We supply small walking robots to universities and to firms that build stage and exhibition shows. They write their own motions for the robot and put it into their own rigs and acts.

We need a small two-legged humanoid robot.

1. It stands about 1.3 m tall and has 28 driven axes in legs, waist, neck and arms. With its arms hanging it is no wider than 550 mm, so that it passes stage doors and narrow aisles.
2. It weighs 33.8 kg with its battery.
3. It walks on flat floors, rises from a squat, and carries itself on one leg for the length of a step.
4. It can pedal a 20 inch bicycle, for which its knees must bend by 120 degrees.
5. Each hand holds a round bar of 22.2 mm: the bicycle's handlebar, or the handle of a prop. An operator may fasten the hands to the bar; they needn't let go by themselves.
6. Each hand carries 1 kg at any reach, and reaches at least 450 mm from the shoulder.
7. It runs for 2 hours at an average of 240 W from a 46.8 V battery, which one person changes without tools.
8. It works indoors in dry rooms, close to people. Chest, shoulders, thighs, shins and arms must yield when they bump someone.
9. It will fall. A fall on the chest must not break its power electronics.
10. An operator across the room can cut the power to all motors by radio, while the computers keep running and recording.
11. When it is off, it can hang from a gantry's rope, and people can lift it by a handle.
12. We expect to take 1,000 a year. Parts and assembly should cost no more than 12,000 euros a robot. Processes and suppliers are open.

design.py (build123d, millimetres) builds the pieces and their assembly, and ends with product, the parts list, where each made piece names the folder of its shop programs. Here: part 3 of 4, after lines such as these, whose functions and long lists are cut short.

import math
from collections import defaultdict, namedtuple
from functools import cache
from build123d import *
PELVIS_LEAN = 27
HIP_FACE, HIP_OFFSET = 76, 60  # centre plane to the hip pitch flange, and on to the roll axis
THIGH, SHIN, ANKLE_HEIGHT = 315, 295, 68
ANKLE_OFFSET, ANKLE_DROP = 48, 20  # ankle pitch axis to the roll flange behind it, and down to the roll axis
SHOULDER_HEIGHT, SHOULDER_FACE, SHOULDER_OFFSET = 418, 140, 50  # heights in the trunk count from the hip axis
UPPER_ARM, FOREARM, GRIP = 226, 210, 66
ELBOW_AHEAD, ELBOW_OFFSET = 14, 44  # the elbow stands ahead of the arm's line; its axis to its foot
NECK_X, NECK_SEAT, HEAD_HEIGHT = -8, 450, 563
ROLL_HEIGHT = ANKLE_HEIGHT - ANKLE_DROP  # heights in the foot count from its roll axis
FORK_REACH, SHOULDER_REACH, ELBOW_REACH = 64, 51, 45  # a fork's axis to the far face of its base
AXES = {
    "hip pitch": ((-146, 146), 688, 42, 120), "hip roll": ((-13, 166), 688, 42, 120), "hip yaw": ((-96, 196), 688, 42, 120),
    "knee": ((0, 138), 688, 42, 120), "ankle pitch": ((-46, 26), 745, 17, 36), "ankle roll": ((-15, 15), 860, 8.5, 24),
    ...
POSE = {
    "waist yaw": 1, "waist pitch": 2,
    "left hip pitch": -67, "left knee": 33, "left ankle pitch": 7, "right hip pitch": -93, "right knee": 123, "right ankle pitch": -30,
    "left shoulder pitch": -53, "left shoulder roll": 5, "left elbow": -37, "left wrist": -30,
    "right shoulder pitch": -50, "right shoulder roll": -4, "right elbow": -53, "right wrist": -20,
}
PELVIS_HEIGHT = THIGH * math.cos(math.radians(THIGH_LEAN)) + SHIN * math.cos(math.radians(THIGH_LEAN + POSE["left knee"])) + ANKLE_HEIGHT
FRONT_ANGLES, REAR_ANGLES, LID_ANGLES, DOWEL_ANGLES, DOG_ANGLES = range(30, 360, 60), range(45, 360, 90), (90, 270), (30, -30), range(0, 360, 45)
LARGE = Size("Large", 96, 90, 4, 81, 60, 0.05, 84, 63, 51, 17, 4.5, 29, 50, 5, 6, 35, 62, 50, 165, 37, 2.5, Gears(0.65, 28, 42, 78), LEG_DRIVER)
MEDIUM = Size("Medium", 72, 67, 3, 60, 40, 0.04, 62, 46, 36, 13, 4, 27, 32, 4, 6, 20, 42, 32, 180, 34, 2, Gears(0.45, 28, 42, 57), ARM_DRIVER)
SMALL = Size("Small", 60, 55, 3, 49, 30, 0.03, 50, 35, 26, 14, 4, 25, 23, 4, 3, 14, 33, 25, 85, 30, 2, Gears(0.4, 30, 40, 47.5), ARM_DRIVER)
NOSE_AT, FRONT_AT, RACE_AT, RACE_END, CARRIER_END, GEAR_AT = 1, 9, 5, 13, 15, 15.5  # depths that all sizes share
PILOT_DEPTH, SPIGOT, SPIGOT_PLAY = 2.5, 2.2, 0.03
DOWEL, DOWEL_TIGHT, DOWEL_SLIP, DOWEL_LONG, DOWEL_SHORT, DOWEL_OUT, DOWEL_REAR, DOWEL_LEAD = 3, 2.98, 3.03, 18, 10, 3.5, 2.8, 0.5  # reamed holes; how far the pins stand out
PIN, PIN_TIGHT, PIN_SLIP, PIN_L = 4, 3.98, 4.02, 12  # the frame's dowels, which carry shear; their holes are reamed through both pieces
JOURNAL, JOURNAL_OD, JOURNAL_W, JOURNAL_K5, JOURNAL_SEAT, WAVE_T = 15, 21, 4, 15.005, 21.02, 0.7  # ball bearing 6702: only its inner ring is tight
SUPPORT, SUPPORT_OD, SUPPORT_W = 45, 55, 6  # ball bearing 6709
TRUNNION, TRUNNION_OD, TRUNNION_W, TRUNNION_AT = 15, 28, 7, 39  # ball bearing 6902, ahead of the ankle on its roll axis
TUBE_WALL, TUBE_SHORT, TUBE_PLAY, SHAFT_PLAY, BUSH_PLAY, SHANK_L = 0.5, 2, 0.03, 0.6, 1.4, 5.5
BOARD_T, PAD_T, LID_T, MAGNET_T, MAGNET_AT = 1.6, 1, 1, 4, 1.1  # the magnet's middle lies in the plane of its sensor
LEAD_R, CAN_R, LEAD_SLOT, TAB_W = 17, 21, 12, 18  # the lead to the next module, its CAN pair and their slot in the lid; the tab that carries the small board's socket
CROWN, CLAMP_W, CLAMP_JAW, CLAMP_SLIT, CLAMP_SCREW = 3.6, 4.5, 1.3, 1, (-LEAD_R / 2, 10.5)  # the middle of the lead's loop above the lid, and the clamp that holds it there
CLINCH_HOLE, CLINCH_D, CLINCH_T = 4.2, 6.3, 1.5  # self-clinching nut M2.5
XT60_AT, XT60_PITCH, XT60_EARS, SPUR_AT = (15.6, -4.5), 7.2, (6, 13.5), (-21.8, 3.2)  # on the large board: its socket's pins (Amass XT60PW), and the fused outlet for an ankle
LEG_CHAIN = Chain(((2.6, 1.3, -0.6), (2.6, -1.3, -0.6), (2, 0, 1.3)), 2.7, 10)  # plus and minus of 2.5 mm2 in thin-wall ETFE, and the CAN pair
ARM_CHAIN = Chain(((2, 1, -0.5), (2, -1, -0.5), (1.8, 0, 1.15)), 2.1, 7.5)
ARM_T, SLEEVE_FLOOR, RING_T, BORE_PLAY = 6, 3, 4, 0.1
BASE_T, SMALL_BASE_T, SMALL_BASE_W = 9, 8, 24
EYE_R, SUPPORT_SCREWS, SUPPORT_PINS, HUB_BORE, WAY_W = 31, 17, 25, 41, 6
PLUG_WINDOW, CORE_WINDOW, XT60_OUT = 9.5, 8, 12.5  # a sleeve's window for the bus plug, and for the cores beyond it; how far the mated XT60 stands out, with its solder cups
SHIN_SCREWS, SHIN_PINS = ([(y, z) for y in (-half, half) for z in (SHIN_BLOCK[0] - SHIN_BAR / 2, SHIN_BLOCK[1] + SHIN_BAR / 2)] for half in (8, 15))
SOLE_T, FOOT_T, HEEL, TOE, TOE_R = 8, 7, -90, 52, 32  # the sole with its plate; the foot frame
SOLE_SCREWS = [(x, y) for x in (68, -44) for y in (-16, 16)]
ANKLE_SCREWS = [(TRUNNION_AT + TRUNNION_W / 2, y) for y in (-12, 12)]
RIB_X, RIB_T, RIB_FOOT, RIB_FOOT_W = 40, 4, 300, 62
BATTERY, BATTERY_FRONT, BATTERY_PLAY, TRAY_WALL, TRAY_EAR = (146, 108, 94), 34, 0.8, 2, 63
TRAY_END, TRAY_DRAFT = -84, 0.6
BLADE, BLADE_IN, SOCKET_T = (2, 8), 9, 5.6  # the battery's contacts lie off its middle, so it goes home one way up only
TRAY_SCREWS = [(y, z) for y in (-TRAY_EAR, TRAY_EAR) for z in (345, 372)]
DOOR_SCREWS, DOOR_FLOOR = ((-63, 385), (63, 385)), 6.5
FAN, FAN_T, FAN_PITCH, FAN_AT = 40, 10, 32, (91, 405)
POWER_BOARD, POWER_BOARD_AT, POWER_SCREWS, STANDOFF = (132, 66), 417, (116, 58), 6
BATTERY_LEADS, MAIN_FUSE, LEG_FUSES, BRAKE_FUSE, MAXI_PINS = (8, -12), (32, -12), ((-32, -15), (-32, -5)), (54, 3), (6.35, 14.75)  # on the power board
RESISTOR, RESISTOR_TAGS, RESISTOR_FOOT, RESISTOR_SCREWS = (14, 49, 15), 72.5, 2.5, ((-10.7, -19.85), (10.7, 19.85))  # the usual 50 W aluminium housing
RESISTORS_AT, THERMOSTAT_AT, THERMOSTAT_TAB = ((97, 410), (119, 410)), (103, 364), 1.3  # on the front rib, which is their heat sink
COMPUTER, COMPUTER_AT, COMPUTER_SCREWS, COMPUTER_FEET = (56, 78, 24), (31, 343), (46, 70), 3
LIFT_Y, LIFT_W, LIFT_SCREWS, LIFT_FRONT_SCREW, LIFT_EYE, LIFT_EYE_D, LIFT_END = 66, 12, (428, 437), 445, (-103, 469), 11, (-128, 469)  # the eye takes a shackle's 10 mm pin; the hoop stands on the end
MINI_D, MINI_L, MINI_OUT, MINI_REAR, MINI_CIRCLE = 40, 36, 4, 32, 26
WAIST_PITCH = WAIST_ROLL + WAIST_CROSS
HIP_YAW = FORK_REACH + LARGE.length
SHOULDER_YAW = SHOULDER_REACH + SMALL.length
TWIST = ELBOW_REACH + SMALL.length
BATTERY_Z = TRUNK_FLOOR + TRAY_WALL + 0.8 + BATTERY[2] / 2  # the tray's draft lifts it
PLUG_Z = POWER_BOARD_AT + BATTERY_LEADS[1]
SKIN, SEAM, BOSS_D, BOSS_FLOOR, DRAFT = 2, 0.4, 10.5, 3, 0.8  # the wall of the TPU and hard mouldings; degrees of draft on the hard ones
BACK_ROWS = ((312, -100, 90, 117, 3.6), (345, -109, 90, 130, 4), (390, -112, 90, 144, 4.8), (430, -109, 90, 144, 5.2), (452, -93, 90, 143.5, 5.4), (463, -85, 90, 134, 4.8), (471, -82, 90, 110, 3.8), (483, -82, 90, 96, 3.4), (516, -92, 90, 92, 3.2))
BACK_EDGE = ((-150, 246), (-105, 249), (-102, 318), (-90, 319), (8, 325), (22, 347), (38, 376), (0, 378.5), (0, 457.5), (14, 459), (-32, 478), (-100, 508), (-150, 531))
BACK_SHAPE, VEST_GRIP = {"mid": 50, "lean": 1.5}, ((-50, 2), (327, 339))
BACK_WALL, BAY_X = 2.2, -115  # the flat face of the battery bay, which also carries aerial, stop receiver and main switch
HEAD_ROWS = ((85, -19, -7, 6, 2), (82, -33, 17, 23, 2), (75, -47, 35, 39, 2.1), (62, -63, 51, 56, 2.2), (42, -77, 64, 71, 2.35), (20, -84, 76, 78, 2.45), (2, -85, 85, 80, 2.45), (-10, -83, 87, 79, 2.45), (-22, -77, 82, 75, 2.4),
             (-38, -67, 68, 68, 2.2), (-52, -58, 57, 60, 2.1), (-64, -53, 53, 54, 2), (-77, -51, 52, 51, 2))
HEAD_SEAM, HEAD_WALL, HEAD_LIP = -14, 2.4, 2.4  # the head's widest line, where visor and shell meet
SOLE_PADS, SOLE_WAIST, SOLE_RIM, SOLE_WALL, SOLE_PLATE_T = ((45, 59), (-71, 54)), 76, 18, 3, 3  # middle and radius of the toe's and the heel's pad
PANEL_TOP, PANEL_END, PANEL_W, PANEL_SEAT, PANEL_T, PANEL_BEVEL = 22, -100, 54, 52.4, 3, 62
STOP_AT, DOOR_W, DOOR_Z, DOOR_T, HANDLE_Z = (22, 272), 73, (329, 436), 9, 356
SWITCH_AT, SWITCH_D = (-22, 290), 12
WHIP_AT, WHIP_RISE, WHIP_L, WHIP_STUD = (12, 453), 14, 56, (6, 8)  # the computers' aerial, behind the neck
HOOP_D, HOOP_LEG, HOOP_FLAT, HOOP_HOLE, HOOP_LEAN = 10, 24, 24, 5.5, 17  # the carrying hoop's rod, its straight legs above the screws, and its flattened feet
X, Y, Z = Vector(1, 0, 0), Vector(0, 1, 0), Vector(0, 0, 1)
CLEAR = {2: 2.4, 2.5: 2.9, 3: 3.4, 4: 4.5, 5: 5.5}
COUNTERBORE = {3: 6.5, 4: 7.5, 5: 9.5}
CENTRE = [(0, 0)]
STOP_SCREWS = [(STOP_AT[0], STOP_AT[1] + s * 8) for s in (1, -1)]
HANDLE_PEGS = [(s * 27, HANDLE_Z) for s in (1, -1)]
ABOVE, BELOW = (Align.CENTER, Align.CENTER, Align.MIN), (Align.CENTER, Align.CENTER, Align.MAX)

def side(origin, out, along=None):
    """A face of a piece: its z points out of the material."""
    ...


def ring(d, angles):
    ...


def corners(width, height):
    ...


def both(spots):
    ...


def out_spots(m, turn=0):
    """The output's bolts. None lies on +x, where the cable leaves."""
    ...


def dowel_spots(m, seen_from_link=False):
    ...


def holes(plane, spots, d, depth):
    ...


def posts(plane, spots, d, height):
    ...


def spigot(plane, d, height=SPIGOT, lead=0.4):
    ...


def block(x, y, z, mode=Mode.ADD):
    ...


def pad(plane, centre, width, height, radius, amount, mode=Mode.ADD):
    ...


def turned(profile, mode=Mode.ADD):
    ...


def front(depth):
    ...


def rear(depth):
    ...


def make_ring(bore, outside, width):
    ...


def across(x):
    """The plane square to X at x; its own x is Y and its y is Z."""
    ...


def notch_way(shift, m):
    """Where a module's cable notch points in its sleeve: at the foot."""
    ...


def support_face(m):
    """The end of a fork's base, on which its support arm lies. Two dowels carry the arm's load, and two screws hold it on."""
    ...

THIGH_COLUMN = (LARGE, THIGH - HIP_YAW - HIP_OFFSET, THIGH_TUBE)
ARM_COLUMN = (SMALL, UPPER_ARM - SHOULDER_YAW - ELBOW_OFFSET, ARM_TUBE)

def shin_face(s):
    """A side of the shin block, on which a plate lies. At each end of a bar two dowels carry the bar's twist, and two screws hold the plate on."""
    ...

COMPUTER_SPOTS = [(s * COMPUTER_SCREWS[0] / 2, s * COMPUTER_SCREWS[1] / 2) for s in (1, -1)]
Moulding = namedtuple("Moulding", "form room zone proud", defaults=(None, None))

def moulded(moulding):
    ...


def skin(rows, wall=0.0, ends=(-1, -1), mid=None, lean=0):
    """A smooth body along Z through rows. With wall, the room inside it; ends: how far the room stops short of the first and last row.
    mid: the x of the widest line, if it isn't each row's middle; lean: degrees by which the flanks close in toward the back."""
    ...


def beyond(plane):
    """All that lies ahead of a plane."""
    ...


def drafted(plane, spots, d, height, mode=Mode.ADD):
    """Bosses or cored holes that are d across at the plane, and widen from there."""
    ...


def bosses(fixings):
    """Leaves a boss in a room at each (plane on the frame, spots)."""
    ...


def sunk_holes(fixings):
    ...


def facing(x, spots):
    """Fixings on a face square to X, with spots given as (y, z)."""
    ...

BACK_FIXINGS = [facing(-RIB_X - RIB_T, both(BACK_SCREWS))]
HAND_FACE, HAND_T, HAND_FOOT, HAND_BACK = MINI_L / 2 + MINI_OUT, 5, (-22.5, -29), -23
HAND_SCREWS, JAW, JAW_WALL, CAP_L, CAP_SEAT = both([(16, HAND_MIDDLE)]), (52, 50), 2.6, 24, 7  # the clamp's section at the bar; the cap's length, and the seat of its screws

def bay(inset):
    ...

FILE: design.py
def back_housing():
    """Falls in above the battery bay, so that the back is hollow behind the neck. It is open to the front at each shoulder, and draws off with the arms in place."""
    face, notch = facing(BAY_X, [])[0], SHOULDER_HEIGHT - BACK_EDGE[7][1]
    on_face = lambda *spots: [(-y, z) for y, z in spots]
    with BuildPart() as form:
        add(skin(BACK_ROWS, **BACK_SHAPE))
        bay(0)
        sunk_holes(BACK_FIXINGS)
        pad(face, (0, BATTERY_Z), BATTERY[1] + 2, BATTERY[2] + 2, 5, -6, Mode.SUBTRACT)
        holes(face, DOOR_SCREWS, 4, 9)  # brass inserts, as the door comes off for each change of battery
        for spots, d in ((on_face(WHIP_AT), WHIP_STUD[0] + 0.4), (on_face(SWITCH_AT), SWITCH_D + 0.3), (on_face(STOP_AT), 6), (on_face(*STOP_SCREWS), CLEAR[3])):
            holes(face, spots, d, 4)
        for s in (1, -1):
            with BuildSketch(across(-56)) as openings:
                with Locations((s * LIFT_Y, LIFT_EYE[1] - 1)):
                    RectangleRounded(LIFT_W + 1, 25, 1)
                with Locations(*((s * (FAN_AT[0] + 5), FAN_AT[1] + 7 * k) for k in range(-2, 3))):  # vents behind the fan
                    SlotOverall(26, 2.5)
            extrude(openings.sketch, 58, dir=-X, taper=-DRAFT, mode=Mode.SUBTRACT)
    with BuildPart() as room:
        add(skin(BACK_ROWS, BACK_WALL, **BACK_SHAPE))
        bay(BACK_WALL)
        bosses(BACK_FIXINGS)
        drafted(facing(BAY_X + 7, [])[0], DOOR_SCREWS, 8.4, 6, Mode.SUBTRACT)
    with BuildPart() as zone:
        with BuildSketch(Plane.XZ.offset(-200)) as outline:
            with BuildLine():
                Polyline(*BACK_EDGE[8:], (-200, BACK_EDGE[-1][1]), (-200, BACK_EDGE[0][1]), *BACK_EDGE[:8])
                ThreePointArc(BACK_EDGE[7], (1 - notch, SHOULDER_HEIGHT), BACK_EDGE[8])
            make_face()
        extrude(outline.sketch, 400, dir=-Y)
    return Moulding(form.part, room.part, zone.part)


def make_back_housing():
    return moulded(back_housing())


def battery_door():
    """A shallow lid on the bay's face, which is z = 0; y is the height in the trunk. Its ribs keep the pack on its contacts."""
    centre, size, top = (0, sum(DOOR_Z) / 2), (2 * DOOR_W, DOOR_Z[1] - DOOR_Z[0]), Plane.XY.offset(DOOR_T)
    with BuildPart() as form:
        with BuildSketch(Plane.XY.offset(-1)):
            with Locations(centre):
                RectangleRounded(*size, 9)
        extrude(amount=DOOR_T + 1, taper=8)
        fillet(form.edges().group_by(Axis.Z)[-1], 3)
        drafted(Plane.XY.offset(DOOR_FLOOR), DOOR_SCREWS, COUNTERBORE[3], DOOR_T, Mode.SUBTRACT)
        holes(top, HANDLE_PEGS, CLEAR[4], SKIN + 1)
    with BuildPart() as room:
        with BuildSketch(Plane.XY.offset(-1)):
            with Locations(centre):
                RectangleRounded(size[0] - 2 * SKIN, size[1] - 2 * SKIN, 9 - SKIN)
        extrude(amount=DOOR_T + 1 - SKIN, taper=8)
        fillet(room.edges().group_by(Axis.Z)[-1], SKIN / 2)
        drafted(Plane.XY, DOOR_SCREWS, 8, DOOR_T, Mode.SUBTRACT)
        drafted(side((0, 0, DOOR_FLOOR + 0.5), -Z, -X), DOOR_SCREWS, CLEAR[3], DOOR_FLOOR + 1)
    with BuildPart() as stops:
        for s in (1, -1):
            with BuildSketch(Plane.XY.offset(BAY_X - BATTERY_FRONT + BATTERY[0] + 0.3)):
                with Locations((s * 45, BATTERY_Z)):
                    Rectangle(1.3, 70)
            extrude(amount=DOOR_T + 1.5, taper=-DRAFT)
    return Moulding(form.part, room.part, beyond(Plane.XY), stops.part)


def make_battery_door():
    return moulded(battery_door())


def make_door_handle():
    """A soft bridge, whose barbed pegs are pushed through the door."""
    with BuildPart() as handle:
        pad(Plane.XY, (0, 0), 59.5, 35, 4, 11)
        fillet(handle.edges().group_by(Axis.Z)[-1], 2.5)
        block((-24.5, 24.5), (-18, 18), (0, 7.5), Mode.SUBTRACT)
        for x, _ in HANDLE_PEGS:
            with Locations((x, 0)):
                Cylinder(CLEAR[4] / 2, SKIN, align=BELOW)
            with Locations((x, 0, -SKIN)):
                Cone(1.8, CLEAR[4] / 2 + 0.6, 3, align=BELOW)
    return handle.part


def battery_tray():
    """Parted at its ears. The pack's way widens toward the mouth."""
    width, height, ears = BATTERY[1] + BATTERY_PLAY, BATTERY[2] + BATTERY_PLAY, -RIB_X - RIB_T
    middle, front_x, lean = (0, BATTERY_Z + BATTERY_PLAY / 2), BATTERY_FRONT + TRAY_WALL, math.tan(math.radians(TRAY_DRAFT))

    def tube(stations, radius):
        for x, grow in stations:
            with BuildSketch(across(x)) as section:
                with Locations(middle):
                    RectangleRounded(width + 2 * grow, height + 2 * grow, radius + grow)
            yield section.sketch

    widest = TRAY_WALL + (front_x - ears) * lean
    with BuildPart() as form:
        loft(list(tube(((front_x, TRAY_WALL), (ears, widest), (TRAY_END, widest - (ears - TRAY_END) * lean)), 2)), ruled=True)
        pad(across(ears), (0, sum(z for _, z in TRAY_SCREWS) / 4), 2 * TRAY_EAR + 10, TRAY_SCREWS[1][1] - TRAY_SCREWS[0][1] + 12, 3, -3)
        holes(across(ears), TRAY_SCREWS, CLEAR[3], 3)
        pad(across(BATTERY_FRONT), (0, PLUG_Z), 44, 20, 3, TRAY_WALL, Mode.SUBTRACT)  # the battery's plug
    with BuildPart() as room:
        loft(list(tube(((BATTERY_FRONT, 0), (TRAY_END - 1, (BATTERY_FRONT - TRAY_END + 1) * lean)), 2)), ruled=True)
    return Moulding(form.part, room.part)


def make_battery_tray():
    return moulded(battery_tray())


def make_carrying_hoop():
    """About the middle between its screws; y is up. Its feet are hammered flat."""
    thick, wide, root = 0.4 * HOOP_D, 1.96 * HOOP_D, HOOP_FLAT / 2
    with BuildPart() as hoop:
        with BuildSketch(Plane.XZ.offset(-HOOP_LEG)) as rod:
            with Locations((LIFT_Y, 0)):
                Circle(HOOP_D / 2)
        revolve(rod.sketch, Axis((0, HOOP_LEG, 0), Z), 180)
        for s in (1, -1):
            with BuildSketch(Plane.XZ.offset(-root)) as flat:
                with Locations((s * LIFT_Y, 0)):
                    Rectangle(wide, thick)
            with BuildSketch(Plane.XZ.offset(-HOOP_LEG)) as leg:
                with Locations((s * LIFT_Y, 0)):
                    Circle(HOOP_D / 2)
            loft([flat.sketch, leg.sketch])
            block((s * LIFT_Y - wide / 2, s * LIFT_Y + wide / 2), (-root, root), (-thick / 2, thick / 2))
        holes(Plane.XY.offset(thick / 2), both([(LIFT_Y, 0)]), HOOP_HOLE, thick)
    return hoop.part


# ---------------------------------------------------------------- head
HEAD_BASE = NECK_SEAT + MINI_L + MINI_OUT  # the neck's output face
CARRIER_X, CARRIER_T, CARRIER_W = (-42, 42), 2, 18  # the outer faces of the carrier's uprights
CARRIER_FRONT = ((CARRIER_W, -48), (40, -34), (40, 22), (32, 34))
CARRIER_BACK = ((CARRIER_W, -48), (28, -36), (28, -18))
HEAD_SCREWS, VISOR_SCREWS = both([(20, -26)]), both([(32, -27)])
HEAD_FIXINGS = [facing(CARRIER_X[0], HEAD_SCREWS)]
DISPLAY, DISPLAY_Z, DISPLAY_SCREWS, SPEAKER, MICROPHONE = (84, 54, 5), 10, (56, 36), (0, -53), (20, -27)
CAMERA_Z, CAMERA_L, CAMERA_SCREWS, LEAD_HOLE = -28, 30, both([(9, 6)]), (0, 0)


def head_skins(way):
    """Outside and room of the head's front half (way = 1) or back half. The room's flat crown and the rim at the neck lean away from the seam, for draft."""
    top, crown, *rows, neck = HEAD_ROWS
    rows.append((*neck, -way * 1.5 * DRAFT))
    return skin([top, crown, *rows], mid=HEAD_SEAM), skin([(*crown, way * 1.5 * DRAFT), *rows], HEAD_WALL, (0, -1), HEAD_SEAM)


def head_lip(way, play):
    """The inner half of the wall, just ahead of the seam: the shell's lip, or its rebate in the visor."""
    with BuildPart() as lip:
        add(skin(HEAD_ROWS, HEAD_WALL / 2 - play, (HEAD_WALL / 2 - play, way), HEAD_SEAM))
        block((HEAD_SEAM - (way < 0), HEAD_SEAM + HEAD_LIP + play), (-100, 100), (-100, 100), Mode.INTERSECT)
    return lip.part

def head_shell():
    outside, inside = head_skins(-1)
    with BuildPart() as form:
        add(outside)
        sunk_holes(HEAD_FIXINGS)
    with BuildPart() as room:
        add(inside)
        bosses(HEAD_FIXINGS)
    with BuildPart() as lip:
        add(head_lip(1, 0))
        add(inside, mode=Mode.SUBTRACT)
    return Moulding(form.part, room.part, beyond(side((HEAD_SEAM, 0, 0), -X)), lip.part)


def visor():
    """Smoked, so that the display shows through only when it is lit."""
    seat_plane, (outside, inside) = across(CARRIER_X[1]), head_skins(1)
    with BuildPart() as form:
        add(outside)
        drafted(seat_plane, [(0, CAMERA_Z)], 15, 60, Mode.SUBTRACT)
        drafted(seat_plane, [MICROPHONE, *((5 * k, SPEAKER[1] + 4) for k in range(-2, 3))], 2, 60, Mode.SUBTRACT)
    with BuildPart() as room:
        add(inside)
        add(head_lip(-1, 0.15))
        drafted(seat_plane, VISOR_SCREWS, 5.4, 50, Mode.SUBTRACT)
        drafted(side((CARRIER_X[1] + 14, 0, 0), -X, -Y), VISOR_SCREWS, 2.1, 14)
    return Moulding(form.part, room.part, beyond(across(HEAD_SEAM)))


def make_head_shell():
    return moulded(head_shell())


def make_visor():
    return moulded(visor())


def upright(outline, foot):
    """One leg of the head's carrier, from the height foot upward, in y and z."""
    with BuildSketch() as leg:
        with BuildLine():
            Polyline((CARRIER_W, foot), *outline, *((-y, z) for y, z in outline[::-1]), (-CARRIER_W, foot), close=True)
        make_face()
        fillet([v for v in leg.vertices() if v.Y > foot + 1], 4)
        openings = [(HEAD_SCREWS, CLINCH_HOLE), ([(0, -40)], 20)] if outline is CARRIER_BACK else [
            (VISOR_SCREWS, CLEAR[3]), ([(y, DISPLAY_Z + z) for y, z in corners(*DISPLAY_SCREWS)] + [(y, CAMERA_Z + z) for y, z in CAMERA_SCREWS], CLEAR[2]),
            ([LEAD_HOLE], 14), ([(0, CAMERA_Z)], 5), ([MICROPHONE, SPEAKER], 3.5)]
        for spots, d in openings:
            with Locations(*spots):
                Circle(d / 2, mode=Mode.SUBTRACT)
    return leg.sketch


def carrier_holes(top):
    holes(top, ring(MINI_CIRCLE, REAR_ANGLES), CLEAR[3], CARRIER_T)
    holes(top, CENTRE, 9, CARRIER_T)


def make_head_carrier():
    """A U of sheet, bent at a radius of one thickness."""
    base, (back, nose), bend = HEAD_BASE - HEAD_HEIGHT, CARRIER_X, 2 * CARRIER_T
    with BuildPart() as carrier:
        pad(Plane.XZ.offset(-CARRIER_W), (0, base + 20), nose - back, 40, bend, 2 * CARRIER_W)
        pad(Plane.XZ.offset(-CARRIER_W), (0, base + 20), nose - back - bend, 40 - bend, CARRIER_T, 2 * CARRIER_W, Mode.SUBTRACT)
        block((-50, 50), (-50, 50), (base + bend, 0), Mode.SUBTRACT)
        for x, outline in ((back, CARRIER_BACK), (nose - CARRIER_T, CARRIER_FRONT)):
            extrude(across(x) * upright(outline, base + bend), CARRIER_T, dir=X)
        carrier_holes(Plane.XY.offset(base + CARRIER_T))
    return carrier.part


# ================================================================ other bought pieces
def make_screw(kind, d, length):
    head, high, key = {"ISO4762": {2: (3.8, 2, 1.5), 2.5: (4.5, 2.5, 2), 3: (5.5, 3, 2.5), 4: (7, 4, 3), 5: (8.5, 5, 4)},
                       "ISO7380": {3: (5.7, 1.65, 2), 4: (7.6, 2.2, 2.5)}, "TAPPING": {2.9: (5.5, 2.4, 2)}}[kind][d]
    crown = [(head, -high, d / 10)] if kind == "ISO4762" else [(head * 0.5, -high), (head * 0.85, -high * 0.55), (head, -high * 0.15)]
    tip = [(d, length - 2.3), (0.6, length)] if kind == "TAPPING" else [(d, length, d * 0.12)]
    with BuildPart() as screw:
        turned([(0, -high), *crown, (head, 0), (d, 0), *tip, (0, length)])
        with BuildSketch(Plane.XY.offset(high)):
            RegularPolygon(key / 2, 6, major_radius=False)
        extrude(amount=-high * 0.55, mode=Mode.SUBTRACT)
    return screw.part


def make_dowel(length, d=DOWEL):
    with BuildPart() as pin:
        with Locations((0, 0, DOWEL_LEAD)):
            Cylinder(d / 2, length - DOWEL_LEAD, align=ABOVE)
        fillet(pin.edges().sort_by(Axis.Z)[-1], 0.08 * d)  # the end that is struck
        Cone(d / 2 - DOWEL_LEAD * math.tan(math.radians(15)), d / 2, DOWEL_LEAD, align=ABOVE)
    return pin.part


def make_clinch_nut():
    with BuildPart() as nut:
        turned([(2.5, -CLINCH_T), (CLINCH_D, -CLINCH_T), (CLINCH_D, 0), (CLINCH_HOLE, 0), (CLINCH_HOLE, 0.9), (2.5, 0.9)])
    return nut.part


def make_thumb_screw():
    with BuildPart() as screw:  # DIN 464 M3 x 12; the knurl is left off
        turned([(0, -7.5), (12, -7.5, 0.3), (12, -5, 0.3), (6, -5), (6, 0), (3, 0), (3, 12, 0.4), (0, 12)])
    return screw.part


def make_main_switch():
    with BuildPart() as switch:  # body and button as one
        turned([(0, -3), (9, -3, 0.4), (9, -1.5), (SWITCH_D + 2, -1.5, 0.8), (SWITCH_D + 2, 0), (SWITCH_D, 0), (SWITCH_D, 13), (10, 13), (10, 19), (0, 19)])
    return switch.part


def make_panel_nut(d):
    with BuildPart() as nut:
        with BuildSketch():
            RegularPolygon(d / 2 + 1, 6, major_radius=False)
            Circle(d / 2, mode=Mode.SUBTRACT)
        extrude(amount=-2)
    return nut.part


def make_whip_aerial():
    with BuildPart() as whip:
        turned([(0, -16), (9, -16, 1), (9, 0), (WHIP_STUD[0], 0), WHIP_STUD, (0, WHIP_STUD[1])])
        rod = side((0, 0, 13), Z.rotate(Axis.X, -WHIP_RISE))  # it is set at its knuckle
        posts(rod, CENTRE, 4, WHIP_L - 20)
        spigot(rod.offset(WHIP_L - 20), 5.5, 7, 1)
    return whip.part


def make_brake_resistor():
    with BuildPart() as resistor:
        Box(*RESISTOR, align=ABOVE)
        for x, y in RESISTOR_SCREWS:
            block((0, math.copysign(RESISTOR[0], x)), (y - 4.65, y + 4.65), (0, RESISTOR_FOOT))
        holes(Plane.XY.offset(RESISTOR_FOOT), RESISTOR_SCREWS, 3.2, RESISTOR_FOOT)
        posts(Plane.XZ.offset(-RESISTOR_TAGS / 2), [(0, RESISTOR[2] / 2)], 2, RESISTOR_TAGS)  # tags
    return resistor.part


def make_thermostat():
    with BuildPart() as switch:  # TO-220, about the hole in its tab
        block((-13, 2.8), (-5, 5), (0, THERMOSTAT_TAB))
        block((-13, -3.8), (-5, 5), (0, 4.5))
        holes(Plane.XY.offset(THERMOSTAT_TAB), CENTRE, 3.6, THERMOSTAT_TAB)
        posts(across(-19), [(s * 2.54, 2.6) for s in (1, -1)], 0.8, 6)  # legs
    return switch.part


def make_mini_case():
    with BuildPart() as case:
        turned([(0, MINI_OUT), (MINI_D, MINI_OUT, 1), (MINI_D, MINI_OUT + MINI_L, 1), (0, MINI_OUT + MINI_L)])
        holes(rear(MINI_OUT + MINI_L), ring(MINI_REAR, REAR_ANGLES), 3, 7)
        holes(front(MINI_OUT), CENTRE, 32.2, 4)
        holes(front(MINI_OUT), CENTRE, 6, MINI_L)
        block((MINI_D / 2 - 4, MINI_D), (-5, 5), (-25, -19), Mode.SUBTRACT)  # bus socket
    return case.part


def make_mini_output():
    with BuildPart() as output:
        turned([(16, 0), (32, 0, 0.4), (32, MINI_OUT + 4), (6, MINI_OUT + 4), (6, 2), (16, 2)])
        holes(front(0), ring(MINI_CIRCLE, REAR_ANGLES), 3, 7)
    return output.part


def make_battery():
    with BuildPart() as pack:
        Box(*BATTERY)
        fillet(pack.edges().filter_by(Axis.X), 5)
        with Locations(across(BATTERY[0] / 2)), Locations(*both([(BATTERY_LEADS[0], PLUG_Z - BATTERY_Z)])):
            Box(*BLADE, BLADE_IN + 1, align=BELOW, mode=Mode.SUBTRACT)  # sprung contacts
        pad(across(-BATTERY[0] / 2), (0, 0), 76, 44, 8, 20, Mode.SUBTRACT)
        pad(Plane.XZ.offset(-40), (4 - BATTERY[0] / 2, 6), 7, 10, 2.5, 80)  # the bar by which it is pulled out
    return pack.part


def make_battery_socket():
    with BuildPart() as socket:
        pad(Plane.XY, (0, 0), 43.4, 19.4, 3, TRAY_WALL)
        pad(Plane.XY.offset(TRAY_WALL), (0, 0), 50, 24, 3, SOCKET_T - TRAY_WALL)
        with Locations(*both([(BATTERY_LEADS[0], 0)])):
            Box(*BLADE, SOCKET_T, align=ABOVE, mode=Mode.SUBTRACT)
    return socket.part


def make_battery_blade():
    with BuildPart() as blade:
        with Locations((0, 0, -BLADE_IN)):
            Box(*BLADE, BLADE_IN + SOCKET_T + 2, align=ABOVE)
        chamfer(blade.edges().group_by(Axis.Z)[0], 0.6)
    return blade.part


def make_insert():
    return make_ring(3, 4, 5)


def make_computer():
    width, height, thick = COMPUTER
    with BuildPart() as computer:
        pad(Plane.XY, (0, 0), width, height, 3, 3)
        block((-width / 2, width / 2), (9 - height / 2, height / 2 - 9), (3, thick))
        with Locations((0, 0, thick)), GridLocations(6, 1, 8, 1):
            Box(3.5, height, 9, align=BELOW, mode=Mode.SUBTRACT)  # fins
        posts(side((0, 0, 0), -Z), corners(*COMPUTER_SCREWS), 7, COMPUTER_FEET)
        holes(Plane.XY.offset(3), COMPUTER_SPOTS, CLEAR[3], 3 + COMPUTER_FEET)
    return computer.part


def make_fan():
    with BuildPart() as fan:  # frame and impeller as one
        pad(Plane.XY, (0, 0), FAN, FAN, 3, FAN_T)
        top = Plane.XY.offset(FAN_T)
        holes(top, CENTRE, FAN - 2.6, FAN_T)
        holes(top, corners(FAN_PITCH, FAN_PITCH), 3.5, FAN_T)
        posts(Plane.XY, CENTRE, 21, FAN_T - 0.5)
        with Locations((0, 0, FAN_T / 2)), PolarLocations(14.5, 7):
            Box(9.4, 8, 0.8, rotation=(40, 0, 0))
    return fan.part


def make_standoff():
    with BuildPart() as standoff:
        with BuildSketch():
            RegularPolygon(2.75, 6, major_radius=False)
        extrude(amount=STANDOFF)
        posts(side((0, 0, 0), -Z), CENTRE, 3, 6)
        holes(Plane.XY.offset(STANDOFF), CENTRE, 3, 5.2)
    return standoff.part


def make_eared_box(width, depth, height, pitch):
    with BuildPart() as box:
        pad(Plane.XY, (0, 0), pitch + 8, depth, 2, 3)
        pad(Plane.XY, (0, 0), width, depth, 2.5, height)
        holes(Plane.XY.offset(3), both([(pitch / 2, 0)]), CLEAR[3], 3)
    return box.part


def make_display():
    with BuildPart() as display:
        pad(Plane.XY, (0, 0), *DISPLAY[:2], 2, DISPLAY[2])
        holes(side((0, 0, 0), -Z), corners(*DISPLAY_SCREWS), 2, 4)
    return display.part


def make_camera():
    with BuildPart() as camera:
        pad(Plane.XY, (0, 0), 24, 20, 2, 6)
        posts(Plane.XY, CENTRE, 13, CAMERA_L)
        holes(side((0, 0, 0), -Z, -X), CAMERA_SCREWS, 2, 4)
    return camera.part


def make_disc(d, height):
    with BuildPart() as disc:
        Cylinder(d / 2, height, align=ABOVE)
    return disc.part


def make_stop_receiver():
    with BuildPart() as receiver:
        pad(Plane.XY, (0, 0), 24, 28, 8, 15)
        fillet(receiver.edges().group_by(Axis.Z)[-1], 4)
        holes(side((0, 0, 0), -Z), [(0, z - STOP_AT[1]) for _, z in STOP_SCREWS], 3, 7)
    return receiver.part


def make_aerial():
    with BuildPart() as aerial:
        pad(Plane.XY, (0, 0), 14, 8, 3.5, 42)
        fillet(aerial.edges().group_by(Axis.Z)[-1], 2)
    return aerial.part


# ================================================================ the robot, put together
FRAME = {"pelvis": Pos(0, 0, PELVIS_HEIGHT) * Rot(0, 0, 180) * Rot(0, PELVIS_LEAN, 0)}
PLACES, BODIES = defaultdict(list), {"pelvis": []}
JOINTS, COUPLES, DRIVES, JOINS, CABLES, TOOLS, BENDS = [], [], [], [], [], [], []
STEPS, SCREWS = [[]], {}
Seated = namedtuple("Seated", "size case out case_body out_body housing group")
LEG_AXES = ("hip pitch", "hip roll", "hip yaw", "knee", "ankle pitch", "ankle roll")
ARM_AXES = ("shoulder pitch", "shoulder roll", "shoulder yaw", "elbow", "forearm twist", "wrist")


def place(origin, z=Z, x=None):
    return side(Vector(origin), z, x).location


def point(at, *local):
    return [round(v, 3) for v in (at * Pos(*local)).position]


def way(at, local):
    return [round(v, 6) for v in (at * Pos(local)).position - at.position]


def put(piece, body, at):
    PLACES[piece].append(at)
    BODIES.setdefault(body, []).append(f"{piece}-{len(PLACES[piece])}")
    return BODIES[body][-1]


def step(copies, at=None, *moves):
    """The next step of the order; moves lead from the copies' place outward, in the frame at."""
    entry = {"put": [copies] if isinstance(copies, str) else copies}
    if len(moves) == 1:
        entry |= {"from": way(at, moves[0].normalized()), "travel": round(moves[0].length, 1)}
    elif moves:
        entry["path"] = [way(at, move) for move in moves]
    STEPS[-1].append(entry)


def fit(piece, body, at, *moves, join=None):
    """Places one copy, and gives it a step of its own; join: (the copy that holds it, how)."""
    copy = put(piece, body, at)
    step(copy, at, *moves)
    if join:
        JOINS.append([copy, *join])
    return copy


def begin():
    STEPS.append([])


def end(name):
    """Closes what was built aside since begin()."""
    steps = STEPS.pop()
    STEPS[0].append({"group": name, "steps": steps})
    return "@" + name


def screws(kind, d, length, body, at, spots, travel=0, sideways=0):
    """Screws whose heads bear on the face at; sideways: how far they first come in from the side."""
    size = f"{d}x{length}" if kind == "TAPPING" else f"M{d}x{length}"
    piece = {"ISO4762": f"Cap screw {size}, thread lock", "ISO7380": f"Button screw {size}, thread lock", "TAPPING": f"Tapping screw {size}"}[kind]
    SCREWS[piece] = (kind, d, length, f"{kind} {size}")
    lift = Z * (length + 2 + travel)
    if sideways:
        for spot in spots:
            fit(piece, body, at * Pos(*spot), lift, Vector(spot).normalized() * sideways)
    else:
        step([put(piece, body, at * Pos(*spot)) for spot in spots], at, lift)


def axis(name, parent, offset, direction):
    kind = name.removeprefix("left ").removeprefix("right ")
    (low, high), angle = AXES[kind][0], POSE.get(name, 0)
    if name.startswith("right") and direction != Y:
        low, high = -high, -low
    FRAME[name] = FRAME[parent] * Pos(offset) * Rot(*(direction * angle))
    JOINTS.append({"name": name, "type": "hinge", "on": parent, "moves": name, "at": point(FRAME[name], 0, 0, 0), "axis": way(FRAME[name], direction), "range": [low - angle, high - angle]})
    return FRAME[name]


def drive(name, by):
    _, speed, rated, peak = AXES[name.removeprefix("left ").removeprefix("right ")]
    DRIVES.append({"joint": name, "by": by, "rated": rated, "peak": peak, "speed": speed, "brake": False})


def bearing(number, outer_body, inner_body, at, move, shaft):
    """A ball bearing, pressed onto its shaft. Gives the outer ring."""
    outer, inner = put(f"Bearing {number} outer ring", outer_body, at), put(f"Bearing {number} inner ring", inner_body, at)
    step([outer, inner], at, move)
    JOINS.append([inner, shaft, "press"])
    return outer


def dowels(length, body, face, spots, out, holder, d=DOWEL):
    for p in spots:
        fit(f"Dowel {d}x{length}", body, face * Pos(*p, out - length), Z * (length + 2), join=(holder, "press"))


def pinned_fork(piece, body, at, m, *moves):
    """A fork, with the dowels for its support arm."""
    copy = fit(piece, body, at, *moves)
    dowels(PIN_L, body, at * support_face(m).location, both([(SUPPORT_PINS, 0)]), ARM_T, copy, PIN)
    return copy


def close_module(m, name, body, inside):
    """The lid, whose inner face is inside, and the clamp of the lead that twists in the module's axis."""
    outside = inside * Pos(0, 0, LID_T)
    if name in ("waist yaw", "waist roll"):  # no lead of their own runs down these
        fit(m.name + " lid", body, inside, Z * 8)
    else:
        begin()
        lid = fit(m.name + " lid", body, inside)
        fit("Clinch nut M2.5", body, inside * place((*CLAMP_SCREW, 0), -Z), Z * 4, join=(lid, "press"))
        step(end(name + " lid"), inside, Z * 8)
        fit(("Thick" if "hip" in name else "Thin") + " lead clamp", body, outside, Z * 10)
        screws("ISO4762", 2.5, 6, body, outside * Pos(0, 0, 2 * CLAMP_JAW + CLAMP_SLIT), [CLAMP_SCREW])
    screws("ISO4762", 2.5, 16, body, outside, ring(m.circle, LID_ANGLES))


def module(m, name, case, out, turned_round=False):
    """Builds the module of the axis name aside. case and out: its output face on the housing's link and on the other; x is where the cable leaves."""
    joint = next(j for j in JOINTS if j["name"] == name)
    fixed, moving = (joint["moves"], joint["on"]) if turned_round else (joint["on"], joint["moves"])
    spin, n, board, back = name + " rotor", m.name + " ", m.driver.name + " ", -Z * (m.length + 5)
    behind = lambda depth: case * rear(depth).location
    begin()
    sun = fit(n + "sun pinion", spin, case)
    nose = bearing(6702, fixed, spin, case * Pos(0, 0, -m.gear_end), -Z * 12, sun)
    shaft = fit(n + "rotor shaft", spin, case, -Z * 8, join=(sun, "press"))
    rotor = fit(n + "rotor", spin, case, Z * 35, join=(shaft, "glue"))
    bearing(6702, fixed, spin, case * Pos(0, 0, 2 - m.coil_end), -Z * 8, shaft)
    rotor_group = end(spin)
    begin()
    housing = fit(n + "housing", fixed, case)
    outer, inner = put(n + "output bearing outer ring", fixed, case), put(n + "output bearing inner ring", moving, out)
    step([outer, inner], case, Z * 15)
    nut = fit(n + "bearing nut", fixed, case, Z * 8, join=(housing, "glue"))  # thread lock
    fit(n + "lip seal", fixed, case, Z * 8, join=(nut, "press"))
    flange = fit(n + "output flange", moving, out, Z * 12, join=(inner, "press"))
    gear, carrier = put(n + "ring gear", fixed, case), put(n + "planet carrier", moving, out)
    step([gear, carrier], case, back)
    dowels(DOWEL_LONG, moving, out, dowel_spots(m), DOWEL_OUT, flange)
    stator = fit(n + "stator", fixed, case, back, join=(housing, "glue"))
    step(rotor_group, case, back)  # on a mandrel through the flange, which keeps the magnets off the stator
    JOINS.extend([[outer, housing, "press"], [gear, housing, "glue"], [carrier, inner, "press"], [nose, gear, "glue"]])
    fit("Wave washer", fixed, behind(m.coil_end - 2 + JOURNAL_W), Z * 10)
    shield = fit(n + "end shield", fixed, case, back)
    dowels(DOWEL_LONG, fixed, behind(m.length), ring(m.circle, DOWEL_ANGLES), DOWEL_REAR, shield)
    tube = fit(n + "cable tube", moving, out, back, join=(flange, "glue"))  # bonded while a sleeve centres its far end
    fit(board + "thermal pad", fixed, behind(m.floor), Z * 12, join=(shield, "glue"))
    fit(board + "driver board", fixed, behind(m.floor + PAD_T), Z * 12)
    screws("ISO4762", 2, 5, fixed, behind(m.floor + PAD_T + BOARD_T), m.driver.screws, 6)
    fit(board + "encoder magnet", moving, out * Pos(0, 0, -m.floor - MAGNET_AT), -Z * 10, join=(tube, "glue"))
    fit(board + "tube bush", moving, out * Pos(0, 0, TUBE_SHORT - m.length), -Z * 5, join=(tube, "glue"))
    close_module(m, name, fixed, behind(m.length - LID_T))
    motor_leads(m, fixed, case)
    JOINTS.append({"name": spin, "type": "hinge", "on": fixed, "moves": spin, "at": point(case, 0, 0, 0), "axis": joint["axis"]})
    COUPLES.append({"follows": spin, "drive": name, "ratio": -m.ratio if turned_round else m.ratio, "between": [sun, carrier], "unit": True})
    drive(name, [stator, rotor])
    return Seated(m, case, out, fixed, moving, housing, end(name + " module"))


def rear_screws(unit, thick):
    m = unit.size
    screws("ISO7380", m.screw, 20 if thick == SLEEVE_FLOOR else 25, unit.case_body, unit.case * rear(m.length + thick).location, ring(m.circle, REAR_ANGLES), 6)


def front_screws(unit):
    m = unit.size
    screws("ISO4762", m.screw, 10, unit.case_body, unit.case * Pos(0, 0, RING_T - FRONT_AT), ring(m.circle, FRONT_ANGLES))


def output_screws(unit, travel=4, sideways=0):
    m = unit.size
    screws("ISO4762", m.out_screw, 20, unit.out_body, unit.out * Pos(0, 0, ARM_T), out_spots(m), travel, sideways)


def mini(name, case, move, spot_face, thick):
    """A bought miniature actuator, screwed on by its back."""
    joint = next(j for j in JOINTS if j["name"] == name)
    out = FRAME[name] * spot_face
    parts = [put("Miniature actuator case", joint["on"], case), put("Miniature actuator output", name, out)]
    step(parts, case, move)
    screws("ISO7380", 3, 8 if thick == 3 else 12, joint["on"], case * rear(MINI_OUT + MINI_L + thick).location, ring(MINI_REAR, REAR_ANGLES), 6)
    drive(name, parts)
    return out


def boss_screws(d, length, body, at, fixings, travel=30):
    for plane, spots in fixings:
        screws("ISO4762", d, length, body, at * plane.offset(BOSS_FLOOR).location, spots, travel)


def support(fork_at, m, body, hub, hub_body):
    """The support bearing opposite a drive, and its arm."""
    arm_at = fork_at * place((-m.face, 0, 0), -X, -Y)
    outer = bearing(6709, body, hub_body, arm_at * Pos(0, 0, SUPPORT_W), Z * 10, hub)
    fit("Support arm", body, arm_at, Z * 10, join=(outer, "glue"))
    screws("ISO7380", 4, 12, body, arm_at * Pos(0, 0, ARM_T), both([(SUPPORT_SCREWS, BASE_T / 2 - FORK_REACH)]))


# ---------------------------------------------------------------- cable ways
def spot(body, at, local, heading):
    return [body, point(at, *local), way(at, Vector(heading).normalized())]


def backwards(spots):
    return [[body, where, [-v for v in heading]] for body, where, heading in spots[::-1]]


def cable(d, *runs):
    CABLES.append({"d": d, "finish": "black rubber", "through": [s for run in runs for s in run]})


def strands(chain, run, start=None):
    """The ways of a chain's cores along run, untwisted; start: where each is soldered in, if they begin on a module's board."""
    ways, last = [[] for _ in chain.cores], Vector(run[0][2])
    across_ = (Vector(start[0]) - Vector(start[1])).normalized() if start else last.cross(Vector(run[1][2]) + Vector(run[1][1]) - Vector(run[0][1])).normalized()
    for k, (body, where, heading) in enumerate(run):
        ahead = Vector(heading)
        across_, last = across_ - (last + ahead) * across_.dot(ahead) / (1 + last.dot(ahead)), ahead
        for i, (_, u, v) in enumerate(chain.cores):
            ways[i].append([body, start[i] if start and not k else [round(c, 3) for c in Vector(where) + across_ * u + ahead.cross(across_) * v], heading])
    return ways


def harness(chain, ways):
    for (d, *_), core in zip(chain.cores, ways):
        cable(d, core)


def motor_leads(m, body, case):
    """The three phases and the Hall sensors' lead, from the stator through the end shield to the driver board."""
    for d, (x, y) in [*((2.6 if m is LARGE else 1.6, p) for p in m.driver.phases), (2.4, m.driver.hall)]:
        hole = Vector(x, -y)
        cable(d, [spot(body, case, hole - Z * depth, -Z) for depth in (m.coil_end, m.floor + PAD_T)])


def lead(unit, chain, run):
    """The lead that is soldered into a module's board: through its clamp, down its hollow axis, and on along run."""
    m, board, r, crown = unit.size, unit.size.floor + PAD_T + BOARD_T, LEAD_R / 2, unit.size.length + CROWN
    plus, minus = m.driver.leads
    pads = [point(unit.case, x, -y, -board) for x, y in (SPUR_AT if m is LARGE and chain is ARM_CHAIN else plus, minus, (-CAN_R, 0))]
    inside = [spot(unit.case_body, unit.case, *s) for s in (((-LEAD_R, 0, -board), -Z), ((-r, 0, -crown), X), ((0, 0, r - crown), Z))]
    return strands(chain, inside + [spot(unit.out_body, unit.out, (0, 0, -6), Z)] + run, pads)


def socket(unit):
    m = unit.size
    return [spot(unit.case_body, unit.case, (m.driver.mouth, 0, -m.floor - PAD_T - BOARD_T - m.driver.plug_level), -X)]


def in_sleeve(before, unit, at, chain, shift=0):
    """From the module before, through a sleeve's foot and along its slot, to the socket of the sleeve's module."""
    m, r = unit.size, chain.bend
    top = max(math.sqrt((m.od / 2) ** 2 - max(abs(shift) - 2, 0) ** 2) + chain.radius + 0.8, m.driver.mouth * notch_way(shift, m).Z + XT60_OUT * (m is LARGE) + r)
    last = m.face - m.floor - PAD_T - BOARD_T - m.driver.plug_level
    run = [((0, shift, top + r), -Z), ((-r, shift, top), -X), ((last + r, shift, top), -X)] + [((last, 0, top - r), -Z)] * (top - r > m.driver.mouth + 1)
    harness(chain, lead(before, chain, [spot(unit.case_body, at, *s) for s in run] + socket(unit)))


def on_fork(before, unit, at, reach, chain, gap, shift=0):
    """From the module before, gap outside the fork's arm, to the socket of the module under its base."""
    m, r, x = unit.size, chain.bend, before.size.face + ARM_T + gap
    level, wide = m.floor + PAD_T + BOARD_T + m.driver.plug_level - m.length - reach, ARM_T + gap + PILOT_DEPTH
    run = [((x - wide, 0, 0), X), ((x, 0, -wide), -Z), ((x, shift, level + r), -Z), ((x - r, shift, level), -X)]
    harness(chain, lead(before, chain, [spot(unit.case_body, at, *s) for s in run] + socket(unit)))


# ---------------------------------------------------------------- limbs
def in_barrel(m, name, sleeve_at, fork_at, shift=0, turned_round=False):
    """The module that lies in a sleeve and turns a fork."""
    return module(m, name, sleeve_at * place((m.face, 0, 0), X, notch_way(shift, m)), fork_at * place((m.face, 0, 0), X, -Z), turned_round)


def slide_in(unit):
    step(unit.group, unit.case, Z * (unit.size.length + 5))
    rear_screws(unit, SLEEVE_FLOOR)


def hang(m, name, fork_at, reach, base, out, shift=0):
    """The module under a fork's base."""
    unit = module(m, name, fork_at * place((0, shift, -reach - m.length), -Z), out)
    step(unit.group, unit.case, Z * 10)
    rear_screws(unit, base)
    return unit


def on_column(unit, piece, size, body, at, soft, sleeve, sleeve_at):
    """A column on an output, the soft cover that is pulled over it (piece, place), and the sleeve at its lower end."""
    m, length, tube = size
    copy = fit(piece, body, at, -Z * 10)
    output_screws(unit, *((0, 40) if tube[0] < m.flange else (length,)))
    dowels(DOWEL_SHORT, body, at * rear(length).location, dowel_spots(m), DOWEL_OUT, copy)
    fit(soft[0], body, soft[1], -Z * (length + 10), join=(copy, "press"))
    copy = fit(sleeve, body, sleeve_at, -Z * 45)
    screws("ISO4762", m.out_screw, 16, body, at * rear(length + ARM_T).location, out_spots(m), m.od + 10)
    return copy


def leg_axes(hand, s):
    """s is 1 on the left. Gives the place of the hip's sleeve."""
    pitch, roll, yaw, knee, ankle, foot = (f"{hand} {n}" for n in LEG_AXES)
    for name, parent, offset, direction in ((pitch, "pelvis", Y * s * HIP_FACE, Y), (roll, pitch, Y * s * HIP_OFFSET, X), (yaw, roll, Vector(), Z),
                                            (knee, yaw, -Z * THIGH, Y), (ankle, knee, -Z * SHIN, Y), (foot, ankle, -Z * ANKLE_DROP, X)):
        axis(name, parent, offset, direction)
    return pitch, FRAME[pitch] * place(Y * s * HIP_OFFSET, -Y * s)


def foot_unit(hand):
    """The shoe with both ankle drives, built aside. Gives the pitch module, the ankle's sleeve and the group."""
    knee, ankle, foot = (f"{hand} {n}" for n in LEG_AXES[3:])
    ankle_at, foot_at = FRAME[ankle] * place((0, 0, 0), -X, Y), FRAME[foot]
    rolling = module(SMALL, foot, foot_at * place(-X * ANKLE_OFFSET, X, Z), ankle_at * place((0, ANKLE_DROP, ANKLE_OFFSET), -Z, -X), True)
    pitching = in_barrel(MEDIUM, ankle, ankle_at, FRAME[knee] * Pos(0, 0, -SHIN) * place((0, 0, 0), -Z, Y), ANKLE_DROP, True)
    begin()
    fit("Foot frame", foot, foot_at)
    step(rolling.group, rolling.case, -Z * 50)
    front_screws(rolling)
    sleeve = fit("Ankle sleeve", ankle, ankle_at, -Z * 10)
    output_screws(rolling, MEDIUM.od + 10)
    race = bearing(6902, foot, ankle, ankle_at * Pos(0, ANKLE_DROP, -TRUNNION_AT), -Z * 10, sleeve)
    fit("Ankle support", foot, foot_at, X * 10, join=(race, "glue"))
    screws("ISO4762", 4, 10, foot, foot_at * place((0, 0, SOLE_T + 4 - ROLL_HEIGHT), -Z), ANKLE_SCREWS)
    slide_in(pitching)
    under = foot_at * Pos(0, 0, SOLE_T - SOLE_PLATE_T - ROLL_HEIGHT)
    plate = fit("Sole plate", foot, under, -Z * 10)
    screws("ISO7380", 4, 10, foot, under * Rot(180, 0, 0), SOLE_SCREWS)
    fit("Heel bumper", foot, foot_at, -X * 90, join=(plate, "glue"))  # the shoe is bonded with polyurethane adhesive
    fit("Toe bumper", foot, foot_at, X * 90, join=(plate, "glue"))
    fit("Sole", foot, foot_at * Pos(0, 0, -ROLL_HEIGHT), -Z * 20, join=(plate, "glue"))
    in_sleeve(rolling, pitching, ankle_at, ARM_CHAIN, ANKLE_DROP)
    return pitching, sleeve, end(hand + " foot")


def leg(hand, hip_pitch, hip_at):
    """Builds the leg outward from the hip's pitch module. Below the hip both legs are alike, with their drives facing left."""
    pitch, roll, yaw, knee, ankle, _ = (f"{hand} {n}" for n in LEG_AXES)
    fork_at, thigh_at, shin_at, leftward = FRAME[roll], FRAME[yaw], FRAME[knee], lambda z: place((0, 0, z), Z, Y)
    column_at, knee_at = thigh_at * place(-Z * HIP_YAW, Z, -Y), thigh_at * leftward(-THIGH)

    sleeve = fit("Hip and knee sleeve", pitch, hip_at, -Z * 10)
    output_screws(hip_pitch, LARGE.od + 10)
    rolling = in_barrel(LARGE, roll, hip_at, fork_at)
    slide_in(rolling)
    fit("Hip cap", pitch, hip_at, -Z * 56, join=(sleeve, "press"))
    begin()
    pinned_fork("Hip fork", roll, fork_at, LARGE)
    turning = hang(LARGE, yaw, fork_at, FORK_REACH, BASE_T, column_at * Rot(180, 0, 30))
    step(end(hand + " hip fork"), fork_at, X * 4, -Z * 90)
    output_screws(rolling)
    support(fork_at, LARGE, roll, sleeve, pitch)
    fit("Hip cover", roll, fork_at, -Z * 190, join=(turning.housing, "press"))

    knee_sleeve = on_column(turning, "Thigh column", THIGH_COLUMN, yaw, column_at, ("Thigh cover", thigh_at), "Hip and knee sleeve", knee_at)
    bending = in_barrel(LARGE, knee, knee_at, shin_at * leftward(0))
    slide_in(bending)
    drive_at, support_at = (shin_at * place(Y * k * LARGE.face, Y * k, -X * k) for k in (1, -1))
    plates = {1: fit("Shin drive plate", knee, drive_at, Z * 10)}
    output_screws(bending)
    pitching, ankle_sleeve, foot_group = foot_unit(hand)
    step(foot_group, drive_at, -Z * 6, -Y * 80)
    output_screws(pitching)
    begin()
    web = fit("Shin block", knee, shin_at * leftward(0))
    for k in (1, -1):
        dowels(PIN_L, knee, shin_at * leftward(0) * shin_face(k).location, SHIN_PINS, ARM_T, web, PIN)
    step(end(hand + " shin block"), shin_at * leftward(0), -X * 12)
    screws("ISO7380", 4, 12, knee, drive_at * Pos(0, 0, ARM_T), SHIN_SCREWS)
    races = [bearing(6709, knee, body, support_at * Pos(0, y, SUPPORT_W), Z * 10, hub) for y, body, hub in ((0, yaw, knee_sleeve), (-SHIN, ankle, ankle_sleeve))]
    plates[-1] = fit("Shin support plate", knee, support_at, Z * 10)
    JOINS.extend([race, plates[-1], "glue"] for race in races)
    screws("ISO7380", 4, 12, knee, support_at * Pos(0, 0, ARM_T), SHIN_SCREWS)
    halves = []
    for k, name in ((1, "Left"), (-1, "Right")):
        halves.append(fit(name + " shin cover", knee, shin_at, Y * k * 66))
        panel = fit("Knee panel", knee, shin_at * place(Y * k * PANEL_SEAT, Y * k, -X * k), Z * 20, join=(plates[k], "press"))
        JOINS.append([halves[-1], panel, "press"])
    JOINS.append([*halves, "press"])

    in_sleeve(hip_pitch, rolling, hip_at, LEG_CHAIN)
    on_fork(rolling, turning, fork_at, FORK_REACH, LEG_CHAIN, 7)
    in_sleeve(turning, bending, knee_at, LEG_CHAIN)
    over, r = LARGE.face + ARM_T + ARM_CHAIN.radius + 0.4, ARM_T + PILOT_DEPTH + 2.5
    down, up = (lead(unit, ARM_CHAIN, [spot(knee, shin_at * leftward(z), *p) for p in (((over - r, 0, 0), X), ((over, 0, k * r), k * Z))]) for unit, z, k in ((bending, 0, -1), (pitching, -SHIN, 1)))
    harness(ARM_CHAIN, [a + backwards(b) for a, b in zip(down, up)])  # the two leads meet in a plug, in the shin plate's window


def arm_axes(hand, s):
    """Gives the place of the shoulder's sleeve, whose module faces the back."""
    pitch, roll, yaw, elbow, twist, wrist = (f"{hand} {n}" for n in ARM_AXES)
    for name, parent, offset, direction in ((pitch, "waist pitch", Vector(0, s * SHOULDER_FACE, SHOULDER_HEIGHT - WAIST_PITCH), Y), (roll, pitch, Y * s * SHOULDER_OFFSET, X), (yaw, roll, Vector(), Z),
                                            (elbow, yaw, Vector(ELBOW_AHEAD, 0, -UPPER_ARM), Y), (twist, elbow, -X * ELBOW_AHEAD, Z), (wrist, twist, -Z * FOREARM, Y)):
        axis(name, parent, offset, direction)
    return pitch, FRAME[pitch] * place(Y * s * SHOULDER_OFFSET, -Y * s, -X)

def arm(hand, s, shoulder_pitch, sleeve_at):
    """Builds the arm outward from the shoulder's pitch module."""
    pitch, roll, yaw, elbow, twist, wrist = (f"{hand} {n}" for n in ARM_AXES)
    outward, shift, own = lambda *at: place(at, Z, Y * s), ELBOW_AHEAD * s, hand.capitalize()
    fork_at, upper_at, lower_at, twist_at = FRAME[roll] * Rot(0, 0, 180), FRAME[yaw], FRAME[elbow] * Pos(-ELBOW_AHEAD, 0, 0), FRAME[twist]
    column_at, elbow_at = upper_at * place(-Z * SHOULDER_YAW, Z, -Y * s), upper_at * outward(ELBOW_AHEAD, 0, -UPPER_ARM)
    bracket_at, frame_at, hand_at = lower_at * outward(ELBOW_AHEAD, 0, 0), twist_at * outward(0, 0, -TWIST), FRAME[wrist] * Rot(0, 0, 90 - 90 * s)

    sleeve = fit("Shoulder sleeve", pitch, sleeve_at, -Z * 10)
    output_screws(shoulder_pitch, MEDIUM.od + 10)
    rolling = in_barrel(MEDIUM, roll, sleeve_at, fork_at)
    slide_in(rolling)
    begin()
    fit("Shoulder fork", roll, fork_at)
    turning = hang(SMALL, yaw, fork_at, SHOULDER_REACH, SMALL_BASE_T, column_at * Rot(180, 0, 60))
    step(end(hand + " shoulder fork"), fork_at, X * 90)
    output_screws(rolling)
    fit("Shoulder cover", roll, fork_at, -Z * 160, join=(turning.housing, "press"))
    fit("Shoulder pad", pitch, sleeve_at, -X * 75, join=(sleeve, "press"))

    on_column(turning, "Arm column", ARM_COLUMN, yaw, column_at, ("Upper arm cover", upper_at), own + " elbow sleeve", elbow_at)
    bending = in_barrel(SMALL, elbow, elbow_at, bracket_at, shift)
    slide_in(bending)
    begin()
    fit(own + " elbow fork", elbow, bracket_at)
    twisting = hang(SMALL, twist, bracket_at, ELBOW_REACH, SMALL_BASE_T, frame_at * Rot(180, 0, 0), shift)
    step(end(hand + " elbow fork"), bracket_at, X * 80)
    output_screws(bending)
    fit("Elbow cover", elbow, lower_at, -Z * 135, join=(twisting.housing, "press"))

    frame = fit("Forearm frame", twist, frame_at, -Z * 10)
    output_screws(twisting)
    face = place(Y * s * HAND_FACE, Y * s, Z)
    out = mini(wrist, twist_at * Pos(0, 0, -FOREARM) * face, Z * 50, face, ARM_T)
    fit("Forearm cover", twist, twist_at, -Z * 135, join=(frame, "press"))
    fit("Hand arm", wrist, hand_at, Y * 2, -Z * 45)
    fit("Wrist plate", wrist, out * Pos(0, 0, HAND_T), Z * 12)
    screws("ISO7380", 3, 12, wrist, out * Pos(0, 0, HAND_T + 2), ring(MINI_CIRCLE, REAR_ANGLES))
    grip = hand_at * Pos(0, 0, -GRIP)
    fist = fit("Hand block", wrist, grip, -Z * 10)
    fit("Hand cap", wrist, grip, -Z * 10)
    screws("ISO4762", 4, 50, wrist, grip * place((0, 0, -CAP_SEAT), -Z), [(x, -y) for x, y in HAND_SCREWS], 18)

    in_sleeve(shoulder_pitch, rolling, sleeve_at, ARM_CHAIN)
    on_fork(rolling, turning, fork_at, SHOULDER_REACH, ARM_CHAIN, 3)
    in_sleeve(turning, bending, elbow_at, ARM_CHAIN, shift)
    on_fork(bending, twisting, bracket_at, ELBOW_REACH, ARM_CHAIN, 2.4, shift)
    harness(ARM_CHAIN, lead(twisting, ARM_CHAIN, [spot(twist, twist_at, (0, 0, z), -Z) for z in (-TWIST - 20, MINI_D / 2 - 4 - FOREARM)]))
    TOOLS.append({"on": fist, "at": point(grip, 0, 0, 0), "payload_kg": 1})


def head(trunk_at):
    at, body, (back, nose) = FRAME["neck"] * Pos(0, 0, HEAD_HEIGHT - HEAD_BASE), "neck", CARRIER_X
    on_front, inner = lambda y, z: at * across(nose).location * Pos(y, z), at * facing(-1, [])[0].location * Pos(0, 0, CARRIER_T - nose - 1)
    begin()
    carrier = fit("Head carrier", body, at)
    for p in HEAD_SCREWS:
        fit("Clinch nut M2.5", body, at * across(back + CARRIER_T).location * Pos(*p), Z * 4, join=(carrier, "press"))
    for piece, z, spots in (("Face display", DISPLAY_Z, corners(*DISPLAY_SCREWS)), ("Camera", CAMERA_Z, CAMERA_SCREWS)):
        fit(piece, body, on_front(0, z), Z * 10)
        screws("ISO4762", 2, 5, body, inner * Pos(0, z), spots)
    for piece, p in (("Speaker", SPEAKER), ("Microphone", MICROPHONE)):
        fit(piece, body, on_front(*p), Z * 10, join=(carrier, "glue"))  # by the adhesive ring that it is sold with
    step(end("head carrier"), at, Z * 70)
    screws("ISO4762", 3, 8, body, FRAME["neck"] * Pos(0, 0, CARRIER_T), ring(MINI_CIRCLE, REAR_ANGLES))
    fit("Visor", body, at, X * 105)
    screws("TAPPING", 2.9, 9.5, body, inner, VISOR_SCREWS)
    fit("Head shell", body, at, -X * 14, Z * 120)
    boss_screws(2.5, 8, body, at, HEAD_FIXINGS, 45)
    run = [((56, 53, 373), Z), ((57, 66, 384), (0, 1, 0.6)), ((42, 74, 398), -X), ((14, 65, 428), (-1, 0, 1)), ((NECK_X, 50, 438), -Y), ((NECK_X, 9, 438), -Y), ((NECK_X, 0, 447), Z), ((NECK_X, 0, 470), Z)]
    in_head = [((0, 0, HEAD_BASE - HEAD_HEIGHT), Z), ((0, 0, -28), Z), ((nose - 8, 0, 2), X), ((nose, 0, 2), X)]
    cable(3, [spot("waist pitch", trunk_at, *p) for p in run], [spot(body, at, *p) for p in in_head])
    for d, start, (y, z), bow, cores in ((1.5, (0, -4), (0, CAMERA_Z), 16, (0,)), (1, (-4, -2), SPEAKER, 24, (-0.5, 0.5)), (0.8, (4, -2), MICROPHONE, 16, (-0.4, 0.4))):
        for dy in cores:
            run = (((nose, start[0] + dy, start[1]), -X), ((nose - 5, start[0] + dy, start[1]), -X), ((nose - bow, (start[0] + y) / 2 + dy, (start[1] + z) / 2), (0, y - start[0], z - start[1])),
                   ((nose - 5, y + dy, z), X), ((nose, y + dy, z), X))
            cable(d, [spot(body, at, *p) for p in run])
